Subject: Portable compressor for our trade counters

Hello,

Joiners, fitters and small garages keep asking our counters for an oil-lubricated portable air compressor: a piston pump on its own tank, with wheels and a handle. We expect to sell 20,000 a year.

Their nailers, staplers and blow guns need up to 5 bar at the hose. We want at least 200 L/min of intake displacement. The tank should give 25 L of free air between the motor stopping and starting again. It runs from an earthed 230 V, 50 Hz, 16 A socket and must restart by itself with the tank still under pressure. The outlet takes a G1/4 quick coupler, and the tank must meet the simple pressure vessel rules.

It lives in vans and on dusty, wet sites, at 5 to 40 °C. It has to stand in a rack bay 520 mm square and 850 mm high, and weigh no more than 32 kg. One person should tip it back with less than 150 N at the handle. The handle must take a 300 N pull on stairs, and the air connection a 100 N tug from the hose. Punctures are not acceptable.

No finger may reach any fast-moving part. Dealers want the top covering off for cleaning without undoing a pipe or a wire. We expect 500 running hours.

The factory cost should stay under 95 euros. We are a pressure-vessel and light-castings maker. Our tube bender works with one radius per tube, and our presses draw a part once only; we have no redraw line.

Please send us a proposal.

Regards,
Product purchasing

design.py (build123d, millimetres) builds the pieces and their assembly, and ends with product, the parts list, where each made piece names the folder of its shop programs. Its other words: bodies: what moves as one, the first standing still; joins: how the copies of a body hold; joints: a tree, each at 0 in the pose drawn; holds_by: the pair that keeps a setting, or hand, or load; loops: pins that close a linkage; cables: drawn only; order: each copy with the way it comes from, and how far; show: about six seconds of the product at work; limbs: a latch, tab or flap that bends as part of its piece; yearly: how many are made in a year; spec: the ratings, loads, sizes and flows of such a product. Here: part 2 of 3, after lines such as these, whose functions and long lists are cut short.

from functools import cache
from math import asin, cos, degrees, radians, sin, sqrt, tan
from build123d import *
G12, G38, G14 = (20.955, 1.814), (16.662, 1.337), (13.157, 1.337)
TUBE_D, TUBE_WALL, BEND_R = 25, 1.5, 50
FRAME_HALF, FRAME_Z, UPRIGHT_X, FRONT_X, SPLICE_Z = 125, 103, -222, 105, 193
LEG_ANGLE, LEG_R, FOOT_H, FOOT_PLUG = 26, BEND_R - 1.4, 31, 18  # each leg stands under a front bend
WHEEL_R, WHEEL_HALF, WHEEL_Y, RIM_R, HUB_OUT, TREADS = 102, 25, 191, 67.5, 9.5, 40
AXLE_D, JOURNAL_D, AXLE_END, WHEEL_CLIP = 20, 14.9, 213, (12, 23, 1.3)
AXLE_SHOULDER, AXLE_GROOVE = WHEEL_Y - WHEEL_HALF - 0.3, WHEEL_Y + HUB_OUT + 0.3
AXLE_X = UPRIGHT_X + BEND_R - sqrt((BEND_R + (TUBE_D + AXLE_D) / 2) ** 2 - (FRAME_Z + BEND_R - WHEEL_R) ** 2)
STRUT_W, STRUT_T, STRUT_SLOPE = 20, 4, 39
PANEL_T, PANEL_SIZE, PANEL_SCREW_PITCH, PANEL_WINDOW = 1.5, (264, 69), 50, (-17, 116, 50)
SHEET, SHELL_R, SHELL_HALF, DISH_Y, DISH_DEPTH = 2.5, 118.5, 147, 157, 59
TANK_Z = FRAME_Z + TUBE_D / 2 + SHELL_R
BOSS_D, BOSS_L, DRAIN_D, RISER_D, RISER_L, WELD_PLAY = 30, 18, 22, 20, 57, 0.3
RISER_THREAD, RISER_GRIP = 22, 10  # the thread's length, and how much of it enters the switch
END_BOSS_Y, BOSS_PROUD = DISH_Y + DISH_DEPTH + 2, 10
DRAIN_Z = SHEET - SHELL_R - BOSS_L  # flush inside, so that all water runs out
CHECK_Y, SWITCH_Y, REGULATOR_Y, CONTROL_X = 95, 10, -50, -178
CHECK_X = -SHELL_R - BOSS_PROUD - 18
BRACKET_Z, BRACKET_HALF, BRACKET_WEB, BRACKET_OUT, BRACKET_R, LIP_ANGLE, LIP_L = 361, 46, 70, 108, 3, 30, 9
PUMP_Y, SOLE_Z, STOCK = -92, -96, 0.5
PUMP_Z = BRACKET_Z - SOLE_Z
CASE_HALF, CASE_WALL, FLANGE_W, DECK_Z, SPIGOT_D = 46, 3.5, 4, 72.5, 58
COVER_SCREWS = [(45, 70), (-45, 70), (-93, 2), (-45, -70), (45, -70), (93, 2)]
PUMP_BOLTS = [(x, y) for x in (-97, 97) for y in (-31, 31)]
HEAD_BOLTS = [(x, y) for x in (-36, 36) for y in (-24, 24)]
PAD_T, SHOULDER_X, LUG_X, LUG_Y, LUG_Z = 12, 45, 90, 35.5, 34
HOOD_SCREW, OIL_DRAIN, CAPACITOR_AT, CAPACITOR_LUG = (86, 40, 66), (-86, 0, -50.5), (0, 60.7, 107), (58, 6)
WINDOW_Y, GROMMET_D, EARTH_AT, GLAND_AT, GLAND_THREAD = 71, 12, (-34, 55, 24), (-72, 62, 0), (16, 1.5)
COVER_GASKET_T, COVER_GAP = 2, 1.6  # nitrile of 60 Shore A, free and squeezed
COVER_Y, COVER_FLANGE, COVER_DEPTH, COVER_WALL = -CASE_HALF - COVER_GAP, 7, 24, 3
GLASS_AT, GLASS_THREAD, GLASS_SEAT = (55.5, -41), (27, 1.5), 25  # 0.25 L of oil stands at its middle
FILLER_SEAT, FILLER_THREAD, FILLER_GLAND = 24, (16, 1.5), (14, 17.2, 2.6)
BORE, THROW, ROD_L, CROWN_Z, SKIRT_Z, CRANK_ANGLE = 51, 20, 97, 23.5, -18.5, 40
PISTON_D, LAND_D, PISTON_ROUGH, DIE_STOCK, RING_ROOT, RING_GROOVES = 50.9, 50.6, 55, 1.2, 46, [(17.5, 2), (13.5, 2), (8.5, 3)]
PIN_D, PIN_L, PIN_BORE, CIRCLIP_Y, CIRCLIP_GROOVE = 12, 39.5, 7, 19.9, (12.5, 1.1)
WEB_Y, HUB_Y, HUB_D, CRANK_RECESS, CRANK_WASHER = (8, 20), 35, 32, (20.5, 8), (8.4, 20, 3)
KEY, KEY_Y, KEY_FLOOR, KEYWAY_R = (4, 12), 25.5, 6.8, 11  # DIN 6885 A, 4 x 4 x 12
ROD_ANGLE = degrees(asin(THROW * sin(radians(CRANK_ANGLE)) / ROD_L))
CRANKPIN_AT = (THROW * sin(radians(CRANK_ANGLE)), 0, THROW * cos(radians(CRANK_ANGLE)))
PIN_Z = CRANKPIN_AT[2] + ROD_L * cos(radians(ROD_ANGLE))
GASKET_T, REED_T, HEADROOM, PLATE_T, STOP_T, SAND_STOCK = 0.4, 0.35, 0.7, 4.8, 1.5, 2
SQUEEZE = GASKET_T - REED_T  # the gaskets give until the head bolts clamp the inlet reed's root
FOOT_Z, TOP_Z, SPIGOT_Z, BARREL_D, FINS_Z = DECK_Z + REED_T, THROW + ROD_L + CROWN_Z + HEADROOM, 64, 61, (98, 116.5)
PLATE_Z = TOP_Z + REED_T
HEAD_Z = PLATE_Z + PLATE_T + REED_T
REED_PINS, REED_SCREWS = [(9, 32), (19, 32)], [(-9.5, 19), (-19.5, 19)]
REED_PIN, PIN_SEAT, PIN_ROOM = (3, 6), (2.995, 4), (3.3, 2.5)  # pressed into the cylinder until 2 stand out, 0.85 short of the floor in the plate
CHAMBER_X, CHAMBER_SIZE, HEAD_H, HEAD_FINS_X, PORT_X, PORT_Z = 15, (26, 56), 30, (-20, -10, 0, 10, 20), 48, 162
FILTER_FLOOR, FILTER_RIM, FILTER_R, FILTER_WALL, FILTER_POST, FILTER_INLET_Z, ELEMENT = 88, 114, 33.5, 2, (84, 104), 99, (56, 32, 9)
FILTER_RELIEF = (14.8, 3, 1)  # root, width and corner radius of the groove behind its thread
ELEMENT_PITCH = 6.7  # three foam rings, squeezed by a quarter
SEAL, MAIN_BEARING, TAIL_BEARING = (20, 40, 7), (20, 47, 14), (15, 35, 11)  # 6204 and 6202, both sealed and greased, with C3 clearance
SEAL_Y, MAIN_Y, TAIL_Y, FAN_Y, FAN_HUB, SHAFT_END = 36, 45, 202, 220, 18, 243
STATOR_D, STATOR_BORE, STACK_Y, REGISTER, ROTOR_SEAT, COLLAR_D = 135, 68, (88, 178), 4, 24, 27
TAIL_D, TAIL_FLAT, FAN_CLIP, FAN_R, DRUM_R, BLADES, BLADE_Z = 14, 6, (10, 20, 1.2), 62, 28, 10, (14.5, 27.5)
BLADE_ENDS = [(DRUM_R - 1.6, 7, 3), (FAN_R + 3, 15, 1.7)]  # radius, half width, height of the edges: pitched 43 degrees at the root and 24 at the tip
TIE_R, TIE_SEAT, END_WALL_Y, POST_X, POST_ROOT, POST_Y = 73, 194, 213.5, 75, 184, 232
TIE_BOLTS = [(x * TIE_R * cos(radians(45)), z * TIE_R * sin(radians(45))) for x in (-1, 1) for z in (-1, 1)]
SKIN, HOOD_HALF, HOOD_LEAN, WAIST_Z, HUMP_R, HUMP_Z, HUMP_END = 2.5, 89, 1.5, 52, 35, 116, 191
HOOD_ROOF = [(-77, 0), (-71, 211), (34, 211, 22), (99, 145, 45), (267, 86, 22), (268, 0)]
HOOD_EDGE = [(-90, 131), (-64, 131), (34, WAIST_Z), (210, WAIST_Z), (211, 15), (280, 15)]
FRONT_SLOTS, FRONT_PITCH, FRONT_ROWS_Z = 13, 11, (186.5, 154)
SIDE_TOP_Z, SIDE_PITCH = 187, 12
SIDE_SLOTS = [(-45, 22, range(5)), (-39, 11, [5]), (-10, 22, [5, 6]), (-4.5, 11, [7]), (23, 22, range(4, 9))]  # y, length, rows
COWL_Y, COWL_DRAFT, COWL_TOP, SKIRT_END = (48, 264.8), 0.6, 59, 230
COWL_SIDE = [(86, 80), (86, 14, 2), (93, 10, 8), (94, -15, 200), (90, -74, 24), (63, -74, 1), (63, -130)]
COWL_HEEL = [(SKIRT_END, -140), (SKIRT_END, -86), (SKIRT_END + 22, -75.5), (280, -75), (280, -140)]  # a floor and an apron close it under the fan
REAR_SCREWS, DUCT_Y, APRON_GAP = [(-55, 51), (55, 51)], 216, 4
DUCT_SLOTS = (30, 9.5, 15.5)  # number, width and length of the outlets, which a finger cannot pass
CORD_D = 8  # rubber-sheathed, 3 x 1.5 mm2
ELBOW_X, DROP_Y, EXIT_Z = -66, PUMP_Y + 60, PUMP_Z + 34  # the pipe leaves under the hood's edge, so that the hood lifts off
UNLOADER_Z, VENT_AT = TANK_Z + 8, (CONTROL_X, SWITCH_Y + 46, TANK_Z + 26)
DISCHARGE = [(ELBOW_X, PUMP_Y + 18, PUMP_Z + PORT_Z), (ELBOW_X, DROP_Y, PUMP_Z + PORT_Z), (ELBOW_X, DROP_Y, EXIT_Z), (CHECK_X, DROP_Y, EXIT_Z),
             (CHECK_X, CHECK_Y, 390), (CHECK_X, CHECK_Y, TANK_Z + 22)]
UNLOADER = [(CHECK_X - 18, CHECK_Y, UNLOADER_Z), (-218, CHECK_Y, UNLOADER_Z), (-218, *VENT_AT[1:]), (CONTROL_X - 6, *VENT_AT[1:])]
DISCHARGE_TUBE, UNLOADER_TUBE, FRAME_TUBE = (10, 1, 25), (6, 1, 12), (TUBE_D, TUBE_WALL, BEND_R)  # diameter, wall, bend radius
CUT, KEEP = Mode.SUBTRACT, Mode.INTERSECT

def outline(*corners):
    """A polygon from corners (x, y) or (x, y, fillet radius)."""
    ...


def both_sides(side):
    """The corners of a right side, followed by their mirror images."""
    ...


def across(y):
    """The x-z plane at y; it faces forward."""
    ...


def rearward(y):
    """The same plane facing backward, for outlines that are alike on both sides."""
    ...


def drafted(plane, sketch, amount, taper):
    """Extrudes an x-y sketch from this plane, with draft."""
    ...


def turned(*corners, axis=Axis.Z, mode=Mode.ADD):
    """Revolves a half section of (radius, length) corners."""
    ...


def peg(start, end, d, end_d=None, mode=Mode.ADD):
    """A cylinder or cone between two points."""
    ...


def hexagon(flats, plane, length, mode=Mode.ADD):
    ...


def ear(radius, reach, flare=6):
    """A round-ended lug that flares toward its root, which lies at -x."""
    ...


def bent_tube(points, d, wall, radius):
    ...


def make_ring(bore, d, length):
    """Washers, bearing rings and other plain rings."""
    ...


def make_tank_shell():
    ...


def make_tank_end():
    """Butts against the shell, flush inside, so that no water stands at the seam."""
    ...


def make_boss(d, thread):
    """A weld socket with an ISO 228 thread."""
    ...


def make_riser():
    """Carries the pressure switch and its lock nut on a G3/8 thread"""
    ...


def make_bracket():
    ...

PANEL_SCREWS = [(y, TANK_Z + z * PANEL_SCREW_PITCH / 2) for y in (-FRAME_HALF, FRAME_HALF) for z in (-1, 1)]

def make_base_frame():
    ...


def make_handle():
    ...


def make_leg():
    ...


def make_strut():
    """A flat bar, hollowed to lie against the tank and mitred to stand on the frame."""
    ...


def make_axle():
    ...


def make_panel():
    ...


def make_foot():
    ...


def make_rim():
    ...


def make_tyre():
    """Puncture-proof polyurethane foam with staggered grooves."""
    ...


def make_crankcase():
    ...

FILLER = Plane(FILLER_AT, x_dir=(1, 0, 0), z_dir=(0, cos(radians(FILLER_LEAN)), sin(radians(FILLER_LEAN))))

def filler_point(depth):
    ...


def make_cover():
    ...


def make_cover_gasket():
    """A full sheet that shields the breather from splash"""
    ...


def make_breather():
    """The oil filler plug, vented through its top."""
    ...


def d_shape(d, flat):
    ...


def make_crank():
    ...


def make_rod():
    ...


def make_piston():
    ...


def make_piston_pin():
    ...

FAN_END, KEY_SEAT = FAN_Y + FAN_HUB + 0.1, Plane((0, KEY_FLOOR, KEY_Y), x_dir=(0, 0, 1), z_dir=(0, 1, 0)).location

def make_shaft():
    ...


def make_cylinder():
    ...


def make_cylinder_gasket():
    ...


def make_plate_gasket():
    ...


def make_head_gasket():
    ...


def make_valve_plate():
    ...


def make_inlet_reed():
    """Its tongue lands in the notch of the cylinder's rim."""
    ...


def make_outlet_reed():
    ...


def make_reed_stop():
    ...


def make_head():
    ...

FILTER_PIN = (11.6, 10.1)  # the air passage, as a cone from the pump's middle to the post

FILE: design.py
def make_filter_base():
    """Screws into the head on G3/8; three spokes carry the stud's post."""
    r, floor, (root, width, corner) = G38[0] / 2, FILTER_FLOOR + FILTER_WALL, FILTER_RELIEF
    with BuildPart() as spoke:
        extrude(Plane.XY.offset(PORT_X + 2) * outline((3, -1.1), (10.5, -1.1), (10.5, 1.1), (3, 1.1)), floor - PORT_X - 2, taper=0.5)
        peg((0, 0, 0), (0, 0, FILTER_POST[0]), *FILTER_PIN, mode=CUT)
    with BuildPart() as base:
        turned((5.45, PORT_X - 12), (r - 1, PORT_X - 12), (r, PORT_X - 11), (r, PORT_X - width), (root / 2, PORT_X - width, corner - 0.1),
               (root / 2, PORT_X, corner), (11.5, PORT_X), (12.3, FILTER_FLOOR, 1),
               (FILTER_R - 0.5, FILTER_FLOOR, 2), (FILTER_R, FILTER_RIM), (FILTER_R - FILTER_WALL, FILTER_RIM), (FILTER_R - FILTER_WALL - 0.5, floor, 1),
               (16, floor), (15.8, floor + 4), (14.5, floor + 4), (14.3, floor), (10, floor, 2), (9.2, PORT_X + 3, 1.5), (5.3, PORT_X + 3))
        with PolarLocations(0, 3):
            add(spoke.part)
        peg((0, 0, FILTER_POST[0]), (0, 0, FILTER_POST[1]), 10, 9.6)
        peg((0, 0, FILTER_POST[0]), (0, 0, FILTER_POST[1]), 5, mode=CUT)
        peg((FILTER_R - 1.2, 0, FILTER_INLET_Z), (FILTER_R + 1.5, 0, FILTER_INLET_Z), 15)
        peg((FILTER_R - 6, 0, FILTER_INLET_Z), (FILTER_R + 2, 0, FILTER_INLET_Z), 12, mode=CUT)
    return base.part


def make_filter_cap():
    with BuildPart() as cap:
        r, post = FILTER_R + 0.3, FILTER_POST[1] - FILTER_RIM
        turned((2.85, post), (4.5, post), (4.7, -4, 0.5), (28.5, -4, 2), (30.5, 0), (r, 0), (r + 0.15, -6), (r + 2.1, -6), (r + 1.9, 2, 1.5),
               (29.5, 2), (27.3, -2), (14, -2), (13.8, -1.2), (2.75, -1.2))
        for inner, start in ((12, 0), (25, 30)):
            with BuildSketch(Plane.XY.offset(-2.5)):
                with PolarLocations((inner + 29.5) / 2, 6, start):
                    Rectangle(29.5 - inner, 1.3)
            extrude(amount=4, taper=1)
    return cap.part


# ---------------------------------------------------------------- motor end and shroud

END_MOUTH, TAIL_FLOOR = STACK_Y[1] - REGISTER, TAIL_Y + TAIL_BEARING[2] + 1.5


def end_cover_casting():
    """"""
    seat, r = TAIL_BEARING[1] / 2 - STOCK, STATOR_D / 2 - STOCK
    with BuildPart() as cover:
        for x, y, top in [*[(x, y, TIE_SEAT) for x, y in TIE_BOLTS], (POST_X, 0, POST_ROOT), (-POST_X, 0, POST_ROOT)]:
            extrude(Plane((x, y, END_MOUTH), x_dir=(x, y, 0), z_dir=(0, 0, 1)) * ear(6, 10), top - END_MOUTH, taper=1.5)
        turned((0, END_MOUTH), (71.5, END_MOUTH), (71.2, POST_ROOT - 2), (67.8, POST_ROOT - 2), (66.5, END_WALL_Y, 5), (21.5, END_WALL_Y), (21, TAIL_FLOOR + 3, 1), (0, TAIL_FLOOR + 3))
        for way in (-1, 1):
            peg((way * POST_X, 0, POST_ROOT), (way * POST_X, 0, POST_Y), 11.2, 9.6)
            extrude(Plane.XY.offset(POST_ROOT) * outline((way * 65, -2), (way * POST_X, -2), (way * POST_X, 2), (way * 65, 2)), 24, taper=1)
            peg((way * POST_X, 0, END_MOUTH), (way * POST_X, 0, POST_Y - 19), 7.4, 4.6, mode=CUT)
            peg((way * POST_X, 0, POST_Y), (way * POST_X, 0, POST_Y - 14), 3.9, 3.2, mode=CUT)
        for x, y in TIE_BOLTS:
            peg((x, y, TIE_SEAT), (x, y, END_MOUTH), 5, 3.9, mode=CUT)
        turned((0, END_MOUTH), (r + 0.2, END_MOUTH), (r, STACK_Y[1] - STOCK), (64.5, STACK_Y[1] - STOCK), (63, END_WALL_Y - 3.5, 2), (22, END_WALL_Y - 3.5, 2), (21.3, TAIL_Y - 1),
               (seat + 0.2, TAIL_Y - 1), (seat - 0.2, TAIL_FLOOR - STOCK), (10, TAIL_FLOOR - STOCK), (9.8, TAIL_FLOOR + 3), (0, TAIL_FLOOR + 3), mode=CUT)
        with BuildSketch(Plane.XY.offset(END_WALL_Y)):
            with PolarLocations(0, 8, 22.5):
                add(outline((28, -7, 3), (57, -18, 4), (57, 18, 4), (28, 7, 3)))
        extrude(amount=-3.5, taper=4, mode=CUT)
    return cover.part


def make_end_cover():
    with BuildPart() as cover:
        add(end_cover_casting())
        peg((0, 0, END_MOUTH), (0, 0, STACK_Y[1]), STATOR_D + 0.05, mode=CUT)
        peg((0, 0, END_MOUTH), (0, 0, TAIL_FLOOR), TAIL_BEARING[1], mode=CUT)
        with Locations(*[(x, y, TIE_SEAT) for x, y in TIE_BOLTS]):
            Hole(5.5 / 2, TIE_SEAT - END_MOUTH)
        with Locations((POST_X, 0, POST_Y), (-POST_X, 0, POST_Y)):
            Hole(5 / 2, 15)
    return cover.part


def under_blade():
    """The wedge that lies under a blade; its back leans by 5 degrees."""
    low, high = BLADE_Z
    with BuildPart() as wedge:
        loft([Plane.YZ.offset(r) * outline((-w, low), (w + 1.2, low), (w, high)) for r, w, _ in BLADE_ENDS], ruled=True)
    return wedge.part


def make_fan():
    """An axial fan. Its blades are a right-handed screw, which blows forward over motor and cylinder"""
    low, high = BLADE_Z
    with BuildPart() as blade:
        loft([Plane.YZ.offset(r) * outline((-w, low - t / 2), (w, high - t / 2), (w, high + t / 2), (-w, low + t / 2)) for r, w, t in BLADE_ENDS], ruled=True)
        Cylinder(FAN_R, 4 * high, mode=KEEP)
    with BuildPart() as pad:  # under each blade the drum is drafted the other way
        add(under_blade())
        peg((0, 0, 0), (0, 0, 2 * low), 2 * DRUM_R - 0.5, 2 * DRUM_R + 0.5, mode=KEEP)
    with BuildPart() as fan:
        turned((0, 0), (DRUM_R - 0.25, 0, 1), (DRUM_R, low), (DRUM_R - 0.25, high + 2), (DRUM_R - 2, high + 2), (DRUM_R - 2.4, 2.2, 1),
               (10.2, 2.2, 1), (9.9, FAN_HUB), (0, FAN_HUB))
        with PolarLocations(0, BLADES):
            add(blade.part + pad.part)
        seat = Plane.XY.offset(FAN_HUB / 2).location * Rot(0, 0, 180) * d_shape(TAIL_D, TAIL_FLAT)
        extrude(seat, FAN_HUB / 2, both=True, taper=-0.5, mode=CUT)
    return fan.part


@cache
def hood_body(inset):
    """The hood as a solid, its faces moved in by inset."""
    half, lean = HOOD_HALF - inset, tan(radians(HOOD_LEAN))
    with BuildSketch(Plane.YZ) as profile:
        add(outline(*HOOD_ROOF))
        if inset:
            offset(amount=-inset, kind=Kind.INTERSECTION)
    with BuildPart() as hump:
        extrude(across(HUMP_END - inset) * Pos(0, HUMP_Z) * Rot(0, 0, 90) * ear(HUMP_R - inset, 40), 110)
        split(bisect_by=Plane((0, HUMP_END - inset, HUMP_Z - 41), z_dir=(0, -1, -0.03)))
        fillet(hump.faces().sort_by(Axis.Y)[-1].edges().sort_by(Axis.Z)[1:], 4 - inset)
    with BuildPart() as body:
        extrude(profile.sketch, 100, both=True)
        extrude(across(300) * outline(*both_sides([(half - (220 - WAIST_Z) * lean, 220), (half + (WAIST_Z + 10) * lean, -10)])), 400, mode=KEEP)
        sides = body.faces().sort_by(Axis.X)
        brow = body.edges().filter_by(Axis.X).group_by(Axis.Z)[-1].sort_by(Axis.Y)[0]
        fillet([brow, *[e for face in (sides[0], sides[-1]) for e in face.edges() if e.center().Z > 5]], 10 - inset)
        add(hump.part)
    return body.part


def hood_opening():
    """All that lies below the hood's edge."""
    with BuildPart() as opening:
        extrude(Plane.YZ * outline(*HOOD_EDGE, (280, -20), (-90, -20)), 120, both=True)
        extrude(across(280) * outline(*both_sides([(68, 44, 8), (72, -20)])), 40)
    return opening.part


def make_hood():
    with BuildPart() as cheek:
        add(hood_body(-0.8))
        extrude(Plane.YZ * outline(HOOD_EDGE[3], (280, 30), (280, 10), (205, 10)), 120, both=True, mode=KEEP)
    with BuildPart() as hood:
        add([hood_body(0), cheek.part])
        add([hood_body(SKIN), hood_opening()], mode=CUT)
        with BuildSketch(across(-60)):
            with Locations(*[(0, z) for z in FRONT_ROWS_Z]), GridLocations(FRONT_PITCH, 0, FRONT_SLOTS, 1):
                SlotOverall(25, 5, rotation=90)
        extrude(amount=20, mode=CUT)
        with BuildSketch(Plane.YZ):
            for y, length, rows in SIDE_SLOTS:
                with Locations(*[(y, SIDE_TOP_Z - row * SIDE_PITCH) for row in rows]):
                    SlotOverall(length, 6)
            with Locations((0, PORT_Z)):  # for the filter's neck; on the far side it keeps the wall off the hot elbow
                Circle(20)
            with Locations(HOOD_SCREW[1:]):
                Circle(5.5 / 2)
        extrude(amount=100, both=True, mode=CUT)
        for x, z in REAR_SCREWS:
            peg((x, 255, z), (x, 275, z), 4.6, mode=CUT)
    return hood.part


@cache
def cowl_body(inset):
    with BuildSketch() as section:
        add(outline(*both_sides(COWL_SIDE)))
        if inset:
            offset(amount=-inset, kind=Kind.INTERSECTION)
    with BuildSketch(Plane.YZ) as heel:
        add(outline(*COWL_HEEL))
        if inset:
            offset(amount=inset, kind=Kind.INTERSECTION)
    with BuildPart() as body:
        drafted(rearward(COWL_Y[0]), section.sketch, COWL_Y[1] - COWL_Y[0] - inset, COWL_DRAFT)
        fillet([e for e in body.faces().sort_by(Axis.Y)[-1].edges() if -120 < e.center().Z < 70], 5 - inset)
        extrude(heel.sketch, 100, both=True, mode=CUT)
    return body.part


def cowl_notches():
    """The far one is deeper, for the pipe and the cord's gland."""
    top = [(81, COWL_TOP + 5), (40, COWL_TOP + 5)]
    with BuildPart() as notches:
        extrude(Plane.YZ * outline((40, 8), (COWL_Y[0], 8), (72, 14), *top), 100)
        extrude(Plane.YZ * outline((40, -18), (77, -15, 10), *top), -100)
    return notches.part


def make_cowl():
    front, back = COWL_Y
    with BuildPart() as duct:  # round the fan
        turned((FAN_R + 3, DUCT_Y), (FAN_R + 4.6, DUCT_Y), (FAN_R + 5.1, back - SKIN), (FAN_R + 2.5, back - SKIN), axis=Axis.Y)
        count, width, length = DUCT_SLOTS
        with BuildSketch(rearward(DUCT_Y)):
            with PolarLocations(FAN_R + 4, count, 180 / count):
                Rectangle(6, width)
        extrude(amount=length, taper=1.5, mode=CUT)
        for way in (-1, 1):
            drafted(across(back - SKIN), outline(*[(way * x, z) for x, z in ((65.4, -5.5), (72, -5.5), (72, 5.5), (65.4, 5.5))]), back - SKIN - POST_Y, 0.6)
    with BuildPart() as cowl:
        add(cowl_body(0))
        add(cowl_body(SKIN), mode=CUT)
        extrude(Plane.YZ * outline((front, COWL_TOP + 2.5), (back, COWL_TOP), (back, -113.5), (front, -116)), 100, both=True, mode=KEEP)
        peg((0, front, TANK_Z - PUMP_Z), (0, back, TANK_Z - PUMP_Z), 2 * (SHELL_R + APRON_GAP), mode=CUT)
        add(cowl_notches(), mode=CUT)
        add(duct.part)
        with BuildSketch(across(back)):  # fan grille, open only inside the duct
            for z in range(-53, 40, 9):
                length = sqrt(FAN_R ** 2 - z ** 2) - 2
                with Locations((0, z)), GridLocations(length + 4, 0, 2, 1):
                    SlotOverall(length, 6)
        extrude(amount=SKIN, mode=CUT)
        for x in (-POST_X, POST_X):  # screw wells
            peg((x, back, 0), (x, POST_Y, 0), 16, 14.8)
            peg((x, back, 0), (x, POST_Y + SKIN, 0), 11.6, 10.4, mode=CUT)
            peg((x, back, 0), (x, POST_Y, 0), 5.5, mode=CUT)
        for x, z in REAR_SCREWS:
            peg((x, back, z), (x, back - 12, z), 8.8, 8.4)
            peg((x, back, z), (x, back - 12, z), 3.3, mode=CUT)
    return cowl.part

def make_discharge_pipe():
    return bent_tube(DISCHARGE, *DISCHARGE_TUBE)


def make_unloader_pipe():
    return bent_tube(UNLOADER, *UNLOADER_TUBE)


# ---------------------------------------------------------------- bought parts

def make_screw(d, length, head_d, head_h, socket=0):
    """A round-headed screw, with a hexagon socket or else a cross recess."""
    with BuildPart() as screw:
        turned((0, -length), (d / 2, -length), (d / 2, 0), (head_d / 2, 0), (head_d / 2, head_h, 0.5 if head_h >= d else head_h / 2), (0, head_h))
        if socket:
            hexagon(socket, Plane.XY.offset(head_h), -head_h / 2, mode=CUT)
        else:
            with Locations((0, 0, head_h)), PolarLocations(0, 2, 0, 180):
                Box(d, 1, head_h, mode=CUT)
    return screw.part


def make_bolt(d, length, flats, head_h, flange=None):
    with BuildPart() as bolt:
        peg((0, 0, 0), (0, 0, -length), d)
        hexagon(flats, Plane.XY, head_h)
        if flange:
            peg((0, 0, 0), (0, 0, flange[1]), flange[0])
    return bolt.part


def make_nut(nylon_ring=0):
    with BuildPart() as nut:
        hexagon(13, Plane.XY, 6.8)
        if nylon_ring:
            peg((0, 0, 6.8), (0, 0, 6.8 + nylon_ring), 12.2, 10.4)
        Hole(8 / 2)
    return nut.part


def make_wing_nut():
    with BuildPart() as nut:
        peg((0, 0, 0), (0, 0, 6.5), 10, 8)
        extrude(Plane.XZ * outline(*both_sides([(3, 6.5), (8.5, 13, 2), (12.5, 11.5, 2), (9.5, 6), (4, 2)])), 1, both=True)
        Hole(5 / 2)
    return nut.part


def make_pin(d, length):
    with BuildPart() as pin:
        peg((0, 0, 0), (0, 0, length), d)
    return pin.part


def make_split_ring(bore, d, thickness, gap):
    """Piston rings, circlips and E-clips."""
    with BuildPart() as ring:
        add(make_ring(bore, d, thickness))
        Box(d, gap, 2 * thickness, align=(Align.MIN, Align.CENTER, Align.CENTER), mode=CUT)
    return ring.part

def make_o_ring(bore, cord):
    with BuildPart() as ring:
        Torus((bore + cord) / 2, cord / 2)
    return ring.part


def make_seal():
    bore, d, width = SEAL
    with BuildPart() as seal:
        turned((bore / 2, 0), (d / 2 + 0.125, 0), (d / 2 + 0.125, width), (bore / 2, width), (bore / 2, 3), (bore / 2 - 0.3, 2), (bore / 2, 1))
    return seal.part


def make_key():
    with BuildPart() as key:
        with BuildSketch():
            SlotOverall(KEY[1], KEY[0])
        extrude(amount=KEY[0])
    return key.part


def make_stator():
    with BuildPart() as stator:
        front, back = STACK_Y
        turned((STATOR_BORE / 2, front), (38, front), (38, front - 25, 8), (60, front - 25, 8), (60, front), (STATOR_D / 2, front),
               (STATOR_D / 2, back), (60, back), (60, back + 25, 8), (38, back + 25, 8), (38, back), (STATOR_BORE / 2, back))
    return stator.part


def make_rotor():
    with BuildPart() as rotor:
        (front, back), r = STACK_Y, STATOR_BORE / 2 - 0.4
        turned((ROTOR_SEAT / 2, front), (22, front), (22, front - 10), (32, front - 10), (r, front), (r, back), (32, back + 10), (22, back + 10), (22, back), (ROTOR_SEAT / 2, back))
    return rotor.part


def make_capacitor():
    with BuildPart() as capacitor:
        turned((0, -12), (4, -12), (4, 0), (22.5, 0, 2), (22.5, 95, 2), (0, 95))
    return capacitor.part


def make_earth_lug():
    with BuildPart() as lug:
        add(make_ring(4.3, 8, 0.8))
        extrude(outline((3, -2), (9, -2), (9, 2), (3, 2)), 0.8)
        peg((7, 0, 2), (14, 0, 2), 3.6)
    return lug.part


def make_grommet():
    with BuildPart() as grommet:
        r = GROMMET_D / 2 + 0.1
        turned((4, 0), (r - 0.4, 0), (r + 0.6, 1.5), (r, 1.5), (r, 5.5), (7.5, 5.5), (7.5, 7), (4, 7))
    return grommet.part


def make_gland():
    with BuildPart() as gland:
        turned((0, -8), (8, -8), (8, 0), (7.6, 0), (7.6, 5.5), (10.6, 5.5), (10.6, 25, 4), (0, 25))
        hexagon(19, Plane.XY, 3.5)
        Hole(CORD_D / 2)
    return gland.part


def make_lock_nut():
    with BuildPart() as nut:
        hexagon(27, Plane.XY, 7)
        Hole(G38[0] / 2)
    return nut.part


def make_elbow():
    """G3/8 along +x, a 10 mm compression nut along +y."""
    reach = -ELBOW_X - PORT_X
    with BuildPart() as elbow:
        Sphere(10)
        peg((0, 0, 0), (reach, 0, 0), 19)
        peg((0, 0, 0), (reach + 11, 0, 0), G38[0])
        peg((0, 0, 0), (0, 14, 0), 16)
        hexagon(19, across(14), -16)
        peg((-4, 0, 0), (reach + 11, 0, 0), 9, mode=CUT)
        peg((0, 0, 0), (0, 18, 0), 8, mode=CUT)
        peg((0, 18, 0), (0, 30, 0), DISCHARGE_TUBE[0], mode=CUT)
    return elbow.part


def make_check_valve():
    """G1/2 along +x into the tank, the pump's pipe on top, the unloader's at -x."""
    with BuildPart() as valve:
        peg((0, 0, -16), (0, 0, 16), 25)
        hexagon(25, Plane.XY.offset(-16), -8)
        peg((0, 0, 16), (0, 0, 20), 16)
        hexagon(19, Plane.XY.offset(20), 16)
        peg((0, 0, 0), (18, 0, 0), 24)
        peg((0, 0, 0), (30, 0, 0), G12[0])
        peg((0, 0, 8), (-17, 0, 8), 10)
        hexagon(12, Plane((-17, 0, 8), z_dir=(-1, 0, 0)), 11)
        for start, end, d in (((0, 0, -5), (0, 0, 22), 8), ((0, 0, 22), (0, 0, 36), DISCHARGE_TUBE[0]), ((0, 0, 0), (30, 0, 0), 9),
                              ((0, 0, 8), (-18, 0, 8), 3), ((-18, 0, 8), (-28, 0, 8), UNLOADER_TUBE[0])):
            peg(start, end, d, mode=CUT)
    return valve.part


def ports(reach, ways, size=G14):
    """Threaded sockets, 11 deep, that meet in the middle of a valve body."""
    for way in map(Vector, ways):
        peg(way * reach, way * (reach - 11), size[0], mode=CUT)
        peg(way * reach, way * -2, 7, mode=CUT)


MANIFOLD, SWITCH_TOP = 18, 97


def make_switch():
    vent = Vector(VENT_AT) - (CONTROL_X, SWITCH_Y, TANK_Z)
    with BuildPart() as switch:
        with BuildSketch(Plane.XY.offset(20)):
            RectangleRounded(52, 72, 8)
        extrude(amount=SWITCH_TOP - 20, taper=3.5)
        peg((0, 0, -MANIFOLD), (0, 0, 20), 24)
        hexagon(24, Plane.YZ.offset(-MANIFOLD), 2 * MANIFOLD)
        hexagon(20, Plane.XZ, MANIFOLD)
        peg((0, 30, vent.Z), vent + (0, 5, 0), 10)
        hexagon(12, Plane(vent - (4, 0, 0), z_dir=(-1, 0, 0)), 12)
        for x in (-12, 12):  # cord clamps
            peg((x, 30, 55), (x, 46, 55), 16)
        ports(MANIFOLD, [(1, 0, 0)], G38)
        ports(MANIFOLD, [(-1, 0, 0), (0, -1, 0), (0, 0, -1)])
        peg(vent - (6, 0, 0), vent - (16, 0, 0), UNLOADER_TUBE[0], mode=CUT)
        peg((0, 0, SWITCH_TOP), (0, 0, SWITCH_TOP - 12), 10.2, mode=CUT)
    return switch.part


def make_switch_knob():
    with BuildPart() as knob:
        turned((0, -12), (5, -12), (5, 0), (8, 0), (8, 9), (9.5, 9), (9.5, 13, 1), (0, 13))
    return knob.part


def make_regulator():
    nipple = SWITCH_Y - REGULATOR_Y - MANIFOLD
    with BuildPart() as regulator:
        Box(2 * MANIFOLD, 2 * MANIFOLD, 30)
        fillet(regulator.edges().filter_by(Axis.Z), 4)
        turned((0, 15), (15, 15), (15, 30), (6, 30), (6, 50), (0, 50))
        hexagon(17, across(MANIFOLD), MANIFOLD - nipple)
        peg((0, 0, 0), (0, nipple + 10, 0), G14[0])
        ports(MANIFOLD, [(-1, 0, 0), (0, -1, 0)])
        peg((0, 0, 0), (0, nipple + 10, 0), 7, mode=CUT)
    return regulator.part


def make_regulator_knob():
    with BuildPart() as knob:
        turned((6.1, 30), (17, 30), (15, 64, 2), (0, 64), (0, 50.2), (6.1, 50.2))
        with Locations((0, 0, 52)), PolarLocations(16.5, 16):
            Cylinder(1.5, 30, mode=CUT)
    return knob.part


DIAL_Z = 24


def make_gauge(d):
    """A G1/4 stem at the back; 0 to 12 bar over 270 degrees."""
    with BuildPart() as gauge:
        r = d / 2
        turned((0, -10), (G14[0] / 2, -10), (G14[0] / 2, 0), (7, 0), (7, 9), (r, 9, 2), (r, 30), (r - 2, 30), (r - 2, DIAL_Z), (1, DIAL_Z), (1, DIAL_Z - 5), (0, DIAL_Z - 5))
        with Locations((0, 0, DIAL_Z)), PolarLocations(r - 6, 13, -45, 270, endpoint=True):
            Box(4, 0.8, 0.8, mode=CUT)
    return gauge.part


def make_needle(d):
    with BuildPart() as needle:
        peg((0, 0, DIAL_Z - 5), (0, 0, DIAL_Z + 1), 1.9)
        extrude(Plane.XY.offset(DIAL_Z + 1) * Rot(0, 0, 225) * outline((-7, -2), (d / 2 - 6, -0.4), (d / 2 - 6, 0.4), (-7, 2)), 1)
    return needle.part


def make_fitting(profile, flats, hex_h, bore):
    """A G1/4 stem, a hexagon, and a round body above it."""
    with BuildPart() as fitting:
        turned((0, -10), (G14[0] / 2, -10), (G14[0] / 2, 0), (profile[0][0], 0), *profile, (0, profile[-1][1]))
        hexagon(flats, Plane.XY, hex_h)
        for d, start, end in bore:
            peg((0, 0, start), (0, 0, end), d, mode=CUT)
    return fitting.part


def make_mains_plug():
    with BuildPart() as plug:
        turned((0, -30), (6, -30), (9, -12), (18, 0, 3), (18, 20), (0, 20))
        for x in (-9.5, 9.5):
            peg((x, 0, 20), (x, 0, 39), 4.8)
    return plug.part


# ---------------------------------------------------------------- assembly

def facing(at, way, x_dir=None):
    """The place of a piece whose z axis points this way."""
    return Plane(at, x_dir=x_dir, z_dir=way).location


PUMP, TANK = Pos(0, PUMP_Y, PUMP_Z), Pos(0, 0, TANK_Z)
FORWARD, BACKWARD = Rot(90, 0, 0), Rot(-90, 0, 0)  # z to -y and to +y
MOTOR, SPIN = PUMP * BACKWARD, PUMP * Rot(0, CRANK_ANGLE, 0)
COVER, PISTON = PUMP * Pos(0, COVER_Y, 0) * FORWARD, PUMP * Pos(0, 0, PIN_Z)
FILTER = PUMP * facing((0, 0, PORT_Z), (1, 0, 0), (0, 0, -1))
SWITCH, REGULATOR = Pos(CONTROL_X, SWITCH_Y, TANK_Z), Pos(CONTROL_X, REGULATOR_Y, TANK_Z)
GAUGE = facing((-MANIFOLD, 0, 0), (-1, 0, 0), (0, -1, 0))
ENDS = [TANK * FORWARD, TANK * BACKWARD]
WHEELS = [Pos(AXLE_X, 0, WHEEL_R) * turn for turn in (FORWARD, BACKWARD)]
LEGS = [Pos(FRONT_X - BEND_R, side * (FRAME_HALF - BEND_R), 0) * Rot(0, 0, side * LEG_ANGLE) * Pos(LEG_R, 0, 0) for side in (-1, 1)]
PANEL_X, PLUG_AT = UPRIGHT_X - TUBE_D / 2, (-285, 265, 18)
LEFT, RIGHT, DOWN = (-1, 0, 0), (1, 0, 0), (0, 0, -1)
EARTH = PUMP * facing(EARTH_AT, (0, 1, 0), LEFT)
SHROUD_SEATS = [*[MOTOR * Pos(x, 0, POST_Y + SKIN) for x in (-POST_X, POST_X)],
                *[PUMP * facing((way * (HOOD_SCREW[0] + 2.78), *HOOD_SCREW[1:]), (way, 0, 0)) for way in (-1, 1)]]


def lift(z):
    return Pos(0, 0, z)


if __name__ == "__main__":
    port_boss, tank_end, bracket, leg, foot, strut = make_boss(BOSS_D, G12), make_tank_end(), make_bracket(), make_leg(), make_foot(), make_strut()
    rim, tyre, nut, washer = make_rim(), make_tyre(), make_nut(2.4), make_ring(8.4, 16, 1.6)
    tapping_screw, element, spring_washer = make_screw(4.2, 13, 8, 3.5), make_ring(ELEMENT[1], ELEMENT[0], ELEMENT[2]), make_ring(5.3, 10, 0.5)
    assembly = Compound(children=[
        TANK * make_tank_shell(),  # Tank shell
        *[end * lift(DISH_Y) * tank_end for end in ENDS],  # Tank end
        *[end * lift(END_BOSS_Y) * port_boss for end in ENDS],  # Port boss
        TANK * facing((-SHELL_R - BOSS_PROUD, CHECK_Y, 0), LEFT) * port_boss,  # Port boss-3
        TANK * facing((0, 0, DRAIN_Z), DOWN) * make_boss(DRAIN_D, G14),  # Drain boss
        SWITCH * facing((MANIFOLD - RISER_GRIP, 0, 0), LEFT) * make_riser(),  # Riser
        SWITCH * facing((MANIFOLD, 0, 0), RIGHT) * make_lock_nut(),  # Riser nut
        *[Pos(0, PUMP_Y, BRACKET_Z) * Rot(0, 0, turn) * bracket for turn in (0, 180)],  # Pump bracket
        make_base_frame(),  # Base frame
        make_handle(),  # Handle
        *[place * lift(FOOT_H) * leg for place in LEGS],  # Leg
        *[place * foot for place in LEGS],  # Foot
        *[Pos(0, y, TANK_Z) * FORWARD * Rot(0, 0, 180 + STRUT_SLOPE) * Pos(SHELL_R, 0, 0) * strut for y in (-FRAME_HALF, FRAME_HALF)],  # Strut
        WHEELS[0] * make_axle(),  # Axle
        *[side * lift(WHEEL_Y) * rim for side in WHEELS],  # Rim
        *[side * lift(WHEEL_Y) * tyre for side in WHEELS],  # Tyre
        *[side * lift(AXLE_GROOVE + 0.1) * make_split_ring(*WHEEL_CLIP, 10.4) for side in WHEELS],  # Wheel clip
        facing((PANEL_X - PANEL_T, 0, TANK_Z), RIGHT, (0, 1, 0)) * make_panel(),  # Gauge panel
        *[facing((PANEL_X - PANEL_T, y, z), LEFT) * tapping_screw for y, z in PANEL_SCREWS],  # Panel screw
        *[end * lift(END_BOSS_Y) * make_ring(21, 26, 1.5) for end in ENDS],  # Plug seal
        *[end * lift(END_BOSS_Y + 1.5) * make_bolt(G12[0], 13, 19, 8, (27, 2)) for end in ENDS],  # End plug
        TANK * facing((0, 0, DRAIN_Z), DOWN) * make_fitting([(5, 12), (7, 12), (7, 22)], 17, 7, [(4, -10, 8)]),  # Drain cock
        PUMP * make_crankcase(),  # Crankcase
        *[PUMP * Pos(x, y, SOLE_Z + PAD_T) * make_bolt(8, 25, 13, 5.3) for x, y in PUMP_BOLTS],  # Pump bolt
        *[PUMP * facing((x, y, SOLE_Z - SHEET), DOWN) * nut for x, y in PUMP_BOLTS],  # Pump nut
        PUMP * facing(OIL_DRAIN, LEFT) * make_ring(8.2, 14, 1),  # Drain washer
        PUMP * facing(OIL_DRAIN, LEFT) * lift(1) * make_bolt(8, 10, 13, 5.3),  # Oil drain screw
        COVER * lift(-(COVER_GAP + COVER_GASKET_T) / 2) * make_cover_gasket(),  # Cover gasket
        COVER * make_cover(),  # Crankcase cover
        *[COVER * Pos(x, y, COVER_FLANGE) * make_screw(5, 16, 8.5, 5, 4) for x, y in COVER_SCREWS],  # Cover screw, thread lock
        COVER * Pos(*GLASS_AT, GLASS_SEAT) * make_ring(27, 32, 1),  # Sight glass seal
        COVER * Pos(*GLASS_AT, GLASS_SEAT + 0.85) * make_bolt(GLASS_THREAD[0], 8, 24, 7, (33, 2)),  # Sight glass
        COVER * FILLER.location * make_breather(),  # Breather plug
        COVER * FILLER.location * lift(-FILLER_GLAND[2] / 2) * make_o_ring(FILLER_GLAND[0], 2),  # Breather O-ring
        MOTOR * lift(SEAL_Y) * make_seal(),  # Shaft seal
        MOTOR * lift(MAIN_Y) * make_ring(29.2, *MAIN_BEARING[1:]),  # Main bearing outer
        MOTOR * lift(MAIN_Y) * make_ring(MAIN_BEARING[0], 28.6, MAIN_BEARING[2]),  # Main bearing inner
        MOTOR * lift(TAIL_Y) * make_ring(22, *TAIL_BEARING[1:]),  # Tail bearing outer
        MOTOR * lift(TAIL_Y) * make_ring(TAIL_BEARING[0], 21.4, TAIL_BEARING[2]),  # Tail bearing inner
        MOTOR * lift(TAIL_FLOOR - 1.5) * make_ring(27, 34.5, 1.5),  # Wave spring
        SPIN * BACKWARD * make_shaft(),  # Shaft
        MOTOR * make_rotor(),  # Rotor
        MOTOR * make_stator(),  # Stator
        MOTOR * make_end_cover(),  # Motor end cover
        *[MOTOR * Pos(x, y, TIE_SEAT) * make_screw(5, 110, 8.5, 5, 4) for x, y in TIE_BOLTS],  # Tie bolt, thread lock
        SPIN * BACKWARD * lift(FAN_Y) * make_fan(),  # Fan
        MOTOR * lift(FAN_END + 0.05) * make_split_ring(*FAN_CLIP, 8.3),  # Fan clip
        PUMP * Pos(CAPACITOR_AT) * BACKWARD * make_capacitor(),  # Capacitor
        PUMP * Pos(CAPACITOR_AT) * FORWARD * lift(5.22) * make_nut(),  # Capacitor nut, thread lock
        EARTH * make_ring(4.3, 8, 0.5),  # Earth lock washer
        EARTH * lift(0.5) * make_earth_lug(),  # Earth lug
        EARTH * lift(1.3) * make_screw(4, 8, 8, 3.1),  # Earth screw
        PUMP * Pos(0, WINDOW_Y, 62.2) * make_grommet(),  # Grommet
        PUMP * facing(GLAND_AT, LEFT, (0, 0, 1)) * make_gland(),  # Cable gland
        SPIN * BACKWARD * KEY_SEAT * make_key(),  # Key
        SPIN * FORWARD * make_crank(),  # Crank
        SPIN * FORWARD * lift(-WEB_Y[0] - CRANK_RECESS[1]) * make_ring(*CRANK_WASHER),  # Crank washer
        SPIN * FORWARD * lift(CRANK_WASHER[2] - WEB_Y[0] - CRANK_RECESS[1]) * make_screw(8, 20, 14, 4.4, 5),  # Crank screw, thread lock
        PUMP * Pos(CRANKPIN_AT) * Rot(0, -ROD_ANGLE, 0) * FORWARD * make_rod(),  # Connecting rod
        PISTON * make_piston(),  # Piston
        PISTON * FORWARD * lift(-PIN_L / 2) * make_piston_pin(),  # Piston pin
        *[PISTON * turn * lift(CIRCLIP_Y + 0.05) * make_split_ring(9.5, CIRCLIP_GROOVE[0], 1, 3) for turn in (FORWARD, BACKWARD)],  # Circlip
        *[PISTON * Rot(0, 0, 120 * k) * lift(z + 0.02) * make_split_ring(46.6, BORE, 1.96, 0.2) for k, (z, _) in enumerate(RING_GROOVES[:2])],  # Compression ring
        PISTON * Rot(0, 0, 240) * lift(RING_GROOVES[2][0] + 0.02) * make_split_ring(46.6, BORE, 2.96, 0.2),  # Oil ring

        PUMP * lift(DECK_Z - SQUEEZE / 2) * make_cylinder_gasket(),  # Cylinder gasket
        PUMP * make_cylinder(),  # Cylinder
        *[PUMP * Pos(x, y, TOP_Z - PIN_SEAT[1]) * make_pin(*REED_PIN) for x, y in REED_PINS],  # Reed pin
        PUMP * lift(TOP_Z) * make_inlet_reed(),  # Inlet reed
        PUMP * lift(TOP_Z - SQUEEZE / 2) * make_plate_gasket(),  # Plate gasket
        PUMP * lift(PLATE_Z) * make_valve_plate(),  # Valve plate
        PUMP * lift(PLATE_Z + PLATE_T) * make_outlet_reed(),  # Outlet reed
        PUMP * lift(PLATE_Z + PLATE_T + REED_T) * make_reed_stop(),  # Reed stop
        *[PUMP * Pos(x, y, PLATE_Z + PLATE_T + REED_T + STOP_T) * make_screw(4, 6, 7, 4, 3) for x, y in REED_SCREWS],  # Reed screw, thread lock
        PUMP * lift(PLATE_Z + PLATE_T - SQUEEZE / 2) * make_head_gasket(),  # Head gasket
        PUMP * lift(HEAD_Z) * make_head(),  # Cylinder head

        *[PUMP * Pos(x, y, HEAD_Z + HEAD_H) * washer for x, y in HEAD_BOLTS],  # Head washer
        *[PUMP * Pos(x, y, HEAD_Z + HEAD_H + 1.6) * make_bolt(8, 120, 13, 5.3) for x, y in HEAD_BOLTS],  # Head bolt, thread lock
        PUMP * make_cowl(),  # Cowl
        PUMP * make_hood(),  # Hood
        *[seat * spring_washer for seat in SHROUD_SEATS],  # Spring washer
        *[seat * lift(0.5) * make_screw(5, 12, 9.5, 3.7) for seat in SHROUD_SEATS],  # Shroud screw
        *[MOTOR * Pos(x, -z, COWL_Y[1] + 2.6) * tapping_screw for x, z in REAR_SCREWS],  # Hood screw
        FILTER * Rot(0, 0, -28) * make_filter_base(),  # Filter base
        *[FILTER * lift(FILTER_FLOOR + FILTER_WALL + (k + 0.5) * ELEMENT_PITCH - ELEMENT[2] / 2) * element for k in range(3)],  # Filter element
        FILTER * lift(FILTER_RIM) * make_filter_cap(),  # Filter cap
        FILTER * lift(127) * make_pin(5, -40),  # Filter stud, thread lock
        FILTER * lift(FILTER_RIM - 1.2) * spring_washer,  # Spring washer-5
        FILTER * lift(FILTER_RIM - 0.7) * Rot(0, 0, -35) * make_wing_nut(),  # Wing nut
        PUMP * Pos(ELBOW_X, 0, PORT_Z) * make_elbow(),  # Elbow
        make_discharge_pipe(),  # Discharge pipe
        Pos(CHECK_X, CHECK_Y, TANK_Z) * make_check_valve(),  # Check valve
        make_unloader_pipe(),  # Unloader pipe
        SWITCH * make_switch(),  # Pressure switch
        SWITCH * lift(SWITCH_TOP) * make_switch_knob(),  # Switch knob
        SWITCH * facing((0, 0, -MANIFOLD), DOWN) * make_fitting([(7.5, 30), (6, 32), (3, 32), (3, 38)], 15, 10, [(6, -10, 8)]),  # Relief valve
        SWITCH * GAUGE * make_gauge(50),  # Tank gauge
        SWITCH * GAUGE * make_needle(50),  # Tank gauge needle
        REGULATOR * make_regulator(),  # Regulator
        REGULATOR * make_regulator_knob(),  # Regulator knob
        REGULATOR * GAUGE * make_gauge(40),  # Outlet gauge
        REGULATOR * GAUGE * make_needle(40),  # Outlet gauge needle
        REGULATOR * FORWARD * lift(MANIFOLD) * make_fitting([(10, 20), (12, 20), (12, 46), (9, 46), (9, 50)], 22, 14, [(7, -10, 30), (12, 30, 50)]),  # Quick coupler
        facing(PLUG_AT, LEFT, (0, 1, 0)) * make_mains_plug(),  # Mains plug
    ])


def made(name, material, finish, **more):
    return {name: {"folder": name.lower().replace(" ", "_"), "material": material, "finish": finish, **more}}


def bought(name, sold_as, finish=None, material=None, **more):
    return {name: {"bought": sold_as, **({"finish": finish, "material": material} if finish else {}), **more}}


def thread(size, male, start, end):
    start, end = ([0, 0, v] if isinstance(v, (int, float)) else list(v) for v in (start, end))
    return {"male": male, "d": size[0], "pitch": size[1], "from": start, "to": end}


def sockets(*ways, size=G14):
    return [thread(size, False, Vector(way) * MANIFOLD, Vector(way) * (MANIFOLD - 11)) for way in ways]


def copies(name, *numbers):
    return [f"{name}-{n}" for n in numbers or (1,)]


def put(names, way=None, travel=0, **more):
    """One step of assembly; a name without a number is the only copy."""
    names = [n if n[0] == "@" or n[-1].isdigit() else n + "-1" for n in ([names] if isinstance(names, str) else names)]
    return {"put": names, **({"from": way, "travel": travel} if way else {}), **more}


def on_pump(x, y, z):
    return [x, y + PUMP_Y, z + PUMP_Z]


def cable(d, finish, *points):
    """Points (place, direction) on the standing body."""
    return {"d": d, "finish": finish, "through": [["frame", list(at), list(way)] for at, way in points]}


UP, FRONT, BACK = (0, 0, 1), (0, -1, 0), (0, 1, 0)
RED, BLACK, STEEL, ALLOY, BRASS, ZINC = "#c0281e paint", "black plastic", "mild steel S235", "aluminium A380", "brass CW617N", "zinc steel"
STEM = [thread(G14, True, 0, -10)]
FOUR, SIX, TWO = (1, 2, 3, 4), range(1, 7), (1, 2)
CLAMP_Y, CLAMP_Z, CABLE_END = SWITCH_Y + 46, TANK_Z + 55, on_pump(-62, *GLAND_AT[1:])
SWITCH_NAME = "pressure switch 230 V 16 A, two-pole, 6 to 8 bar, G3/8 and three G1/4, with unloader valve, earth terminal and cord clamps"
REGULATOR_NAME = "air regulator G1/4, 0 to 8 bar"
SHROUD_FIXING = ("Spring washer", "Shroud screw")
FILTER_STEPS = [put("Filter base", RIGHT, 70), put("Filter stud, thread lock", RIGHT, 45), *[put(f"Filter element-{k}", RIGHT, 45) for k in (1, 2, 3)],
                put("Filter cap", RIGHT, 30), put("Spring washer-5", RIGHT, 20), put("Wing nut", RIGHT, 20)]

product = {
    "name": "Oil-lubricated portable air compressor",
    "yearly": 20000,
    "pieces": {
        **made("Tank shell", STEEL, RED), **made("Tank end", STEEL, RED),  # both are pressure-vessel sheet P235S to EN 10207
        **made("Port boss", STEEL, RED, threads=[thread(G12, False, 0, -BOSS_L)]),
        **made("Drain boss", STEEL, RED, threads=[thread(G14, False, 0, -BOSS_L)]),
        **made("Riser", STEEL, RED, threads=[thread(G38, True, 0, -RISER_THREAD)]),
        **made("Pump bracket", STEEL, RED), **made("Base frame", STEEL, RED), **made("Handle", STEEL, RED), **made("Leg", STEEL, RED),
        **made("Strut", STEEL, RED), **made("Axle", STEEL, RED), **made("Gauge panel", "steel DC01", "black paint"),
        **made("Foot", "rubber NR", "black rubber"), **made("Rim", "PP", "grey plastic"),
        **made("Tyre", "foam", "black rubber"),  # dense polyurethane foam
        **made("Crankcase", ALLOY, "aluminium"),
        **made("Crankcase cover", ALLOY, "aluminium", threads=[thread(FILLER_THREAD, False, filler_point(FILLER_GLAND[2]), filler_point(14))]),
        **made("Cover gasket", "rubber NBR", "black rubber"),
        **made("Breather plug", "PA6", "#c0281e plastic", threads=[thread(FILLER_THREAD, True, -FILLER_GLAND[2], -10)]),
        **made("Shaft", "steel C45", "steel"), **made("Crank", "ductile iron", "cast iron"), **made("Connecting rod", ALLOY, "aluminium"),
        **made("Piston", "aluminium A356", "aluminium"), **made("Piston pin", "case-hardening steel 16MnCr5", "steel"),
        **made("Cylinder", "cast iron", "dark grey paint"),
        **made("Cylinder gasket", "card", "grey card"),  # all three are oil-proof fibre jointing
        **made("Plate gasket", "card", "grey card"), **made("Head gasket", "card", "grey card"),
        **made("Valve plate", STEEL, "steel"), **made("Reed stop", "steel DC01", ZINC),
        **made("Inlet reed", "stainless spring steel 301", "stainless steel", flexible=True),
        **made("Outlet reed", "stainless spring steel 301", "stainless steel", flexible=True),
        **made("Cylinder head", ALLOY, "aluminium", threads=[thread(G38, False, (way * PORT_X, 0, PORT_Z - HEAD_Z), (way * 30, 0, PORT_Z - HEAD_Z)) for way in (-1, 1)]),
        **made("Filter base", "PA6-GF30", BLACK, threads=[thread(G38, True, PORT_X, PORT_X - 12), thread((5, 0.8), False, *FILTER_POST)]),
        **made("Filter element", "foam", "grey foam"), **made("Filter cap", "PP", BLACK),
        **made("Motor end cover", ALLOY, "aluminium"), **made("Fan", "PA6-GF30", BLACK),
        **made("Hood", "PP V0", BLACK), **made("Cowl", "PP V0", BLACK),
        **made("Discharge pipe", "copper", "copper"), **made("Unloader pipe", "copper", "copper"),

        **bought("Wheel clip", "DIN6799 12"), **bought("Fan clip", "DIN6799 10"),
        **bought("Panel screw", "TAPPING 4.2x13"), **bought("Hood screw", "TAPPING 4.2x13"), **bought("Shroud screw", "ISO7045 M5x12"),
        **bought("Pump bolt", "ISO4017 M8x25"), **bought("Pump nut", "ISO7040 M8"), **bought("Capacitor nut, thread lock", "ISO4032 M8"),
        **bought("Oil drain screw", "ISO4017 M8x10"), **bought("Cover screw, thread lock", "ISO4762 M5x16"), **bought("Tie bolt, thread lock", "ISO4762 M5x110"),
        **bought("Earth screw", "ISO7045 M4x8"), **bought("Crank screw, thread lock", "ISO7380 M8x20"),
        **bought("Reed screw, thread lock", "ISO4762 M4x6"), **bought("Reed pin", "ISO2338 3x6"),
        **bought("Head bolt, thread lock", "ISO4017 M8x120"), **bought("Head washer", "ISO7089 M8"),
        **bought("Filter stud, thread lock", "ROD M5x40"), **bought("Wing nut", "DIN315 M5"), **bought("Breather O-ring", "ORING 14x2"),
        **bought("Main bearing outer", "BEARING 6204"), **bought("Main bearing inner", "BEARING 6204"),
        **bought("Tail bearing outer", "BEARING 6202"), **bought("Tail bearing inner", "BEARING 6202"),
        **bought("Spring washer", "DIN137 M5"),
        **bought("Earth lock washer", "serrated lock washer DIN 6798 A 4.3", ZINC, "spring steel"),
        **bought("Earth lug", "crimp ring terminal M4 for 1.5 mm2", "tin", "copper"),
        **bought("Cable gland", "GLAND M16"), **bought("Grommet", "push-in cable grommet for a 12 mm hole, bore 8", "black rubber", "rubber CR"),
        **bought("Riser nut", "pipe lock nut DIN 431 G3/8", ZINC, STEEL, threads=[thread(G38, False, 0, 7)]),
        **bought("Crank washer", "hardened washer 8.4 x 20 x 3, 300 HV", "blackened steel", "steel C45"),
        **bought("Key", "parallel key DIN 6885 A 4 x 4 x 12", "steel", "steel C45"),
        **bought("Drain washer", "copper sealing washer 8 x 14 x 1", "copper", "copper"),
        **bought("Plug seal", "copper sealing washer 21 x 26 x 1.5", "copper", "copper"),
        **bought("Sight glass seal", "flat seal NBR 27 x 32 x 1", "black rubber", "rubber NBR"),
        **bought("Shaft seal", "radial shaft seal NBR 20 x 40 x 7", "black rubber", "rubber NBR"),
        **bought("Wave spring", "bearing preload wave spring for 6202, 27 x 34.5, free height 3", "blackened steel", "spring steel", grams=1),
        **bought("Circlip", "internal circlip DIN 472 12 x 1", "blackened steel", "spring steel", flexible=True),
        **bought("Compression ring", "piston ring 51 x 2", "cast iron", "ductile iron", flexible=True),
        **bought("Oil ring", "oil scraper ring 51 x 3", "cast iron", "ductile iron", flexible=True),  # slotted
        **bought("End plug", "hexagon screw plug G1/2", ZINC, STEEL, threads=[thread(G12, True, 0, -13)]),
        **bought("Sight glass", "oil sight glass M27 x 1.5, transparent polyamide", "clear", "PA12", threads=[thread(GLASS_THREAD, True, 0, -8)]),
        # stator and rotor are stacks of electrical steel, with copper windings and an aluminium cage
        **bought("Stator", "wound induction motor stator 230 V 50 Hz 1500 W, 135 x 90, with thermal protector", "dark grey paint", "steel DC01", grams=7200),
        **bought("Rotor", "squirrel-cage rotor 67.2 x 90", "steel", "steel DC01", grams=2000),
        **bought("Capacitor", "run capacitor 40 uF 450 V with M8 stud and two leads in one sheath", "white plastic", "PP", grams=150, threads=[thread((8, 1.25), True, 0, -12)]),
        **bought("Elbow", "compression elbow G3/8 x 10", "brass", BRASS, threads=[thread(G38, True, (-ELBOW_X - PORT_X, 0, 0), (11 - ELBOW_X - PORT_X, 0, 0))]),
        **bought("Check valve", "compressor check valve G1/2 with compression nuts 10 and 6", "brass", BRASS, threads=[thread(G12, True, (18, 0, 0), (30, 0, 0))]),
        # the switch's manifold is metal, and joins its earth terminal to the tank
        **bought("Pressure switch", SWITCH_NAME, BLACK, "PA6-GF30 V0", grams=380, threads=sockets(RIGHT, size=G38) + sockets(LEFT, FRONT, DOWN)),
        **bought("Switch knob", SWITCH_NAME, "#c0281e plastic", "PA6"),
        **bought("Regulator", REGULATOR_NAME, "zinc", "zinc", grams=170,
                 threads=[*sockets(LEFT, FRONT), thread(G14, True, *[(0, SWITCH_Y - REGULATOR_Y - MANIFOLD + y, 0) for y in (0, 10)])]),
        **bought("Regulator knob", REGULATOR_NAME, "#c0281e plastic", "PA6"),
        **bought("Tank gauge", "pressure gauge 50 mm, 12 bar, G1/4", "white paint", STEEL, grams=80, threads=STEM),
        **bought("Tank gauge needle", "pressure gauge 50 mm, 12 bar, G1/4", "black paint", "aluminium 5052-H32"),
        **bought("Outlet gauge", "pressure gauge 40 mm, 12 bar, G1/4", "white paint", STEEL, grams=55, threads=STEM),
        **bought("Outlet gauge needle", "pressure gauge 40 mm, 12 bar, G1/4", "black paint", "aluminium 5052-H32"),
        **bought("Relief valve", "safety relief valve G1/4, 8.8 bar", "brass", BRASS, threads=STEM),
        **bought("Drain cock", "drain cock G1/4", "brass", BRASS, threads=STEM),
        **bought("Quick coupler", "self-sealing quick coupler G1/4, 7.2 mm", "brass", BRASS, threads=STEM),
        **bought("Mains plug", "earthed mains plug 230 V 16 A, moulded on its cord", BLACK, "PVC"),
    },
    "bodies": {
        "frame": ["Tank shell-1"],
        "crank": [n + "-1" for n in ("Shaft", "Rotor", "Main bearing inner", "Tail bearing inner", "Fan", "Fan clip", "Key", "Crank", "Crank washer", "Crank screw, thread lock")],
        "rod": ["Connecting rod-1"],
        # the pin floats in piston and rod, and the rings in their grooves
        "piston": ["Piston-1", "Piston pin-1", "Oil ring-1", *copies("Circlip", *TWO), *copies("Compression ring", *TWO)],
        "near wheel": ["Rim-1", "Tyre-1"], "far wheel": ["Rim-2", "Tyre-2"],
        "switch knob": ["Switch knob-1"], "regulator knob": ["Regulator knob-1"],
        "tank needle": ["Tank gauge needle-1"], "outlet needle": ["Outlet gauge needle-1"],
    },
    "joins": [
        # MIG fillet and butt welds
        *[[n, "Tank shell-1", "weld"] for n in ("Port boss-3", "Drain boss-1", "Riser-1", "Base frame-1")],
        *[[f"{n}-{k}", "Tank shell-1", "weld"] for n in ("Tank end", "Pump bracket", "Strut") for k in TWO],
        *[[f"Port boss-{k}", f"Tank end-{k}", "weld"] for k in TWO],
        *[[n, "Base frame-1", "weld"] for n in ("Handle-1", "Axle-1", *copies("Leg", *TWO), *copies("Strut", *TWO))],
        *[join for k in TWO for join in ([f"Foot-{k}", f"Leg-{k}", "press"], [f"Tyre-{k}", f"Rim-{k}", "overmould"], [f"Wheel clip-{k}", "Axle-1", "snap"],
                                         [f"Circlip-{k}", "Piston-1", "snap"])],
        ["Fan clip-1", "Shaft-1", "snap"],
        # piston rings are spread over the lands, and spring back into their grooves
        *[[n, "Piston-1", "snap"] for n in ("Oil ring-1", *copies("Compression ring", *TWO))],
        *[[n + "-1", "Shaft-1", "press"] for n in ("Rotor", "Main bearing inner", "Tail bearing inner")],
        ["Shaft seal-1", "Crankcase-1", "press"], ["Main bearing outer-1", "Crankcase-1", "press"], *[[n, "Cylinder-1", "press"] for n in copies("Reed pin", *TWO)],
        # each pipe end is gripped by an olive under a compression nut, and can be undone
        ["Discharge pipe-1", "Elbow-1", "crimp"], ["Discharge pipe-1", "Check valve-1", "crimp"],
        ["Unloader pipe-1", "Check valve-1", "crimp"], ["Unloader pipe-1", "Pressure switch-1", "crimp"],
    ],
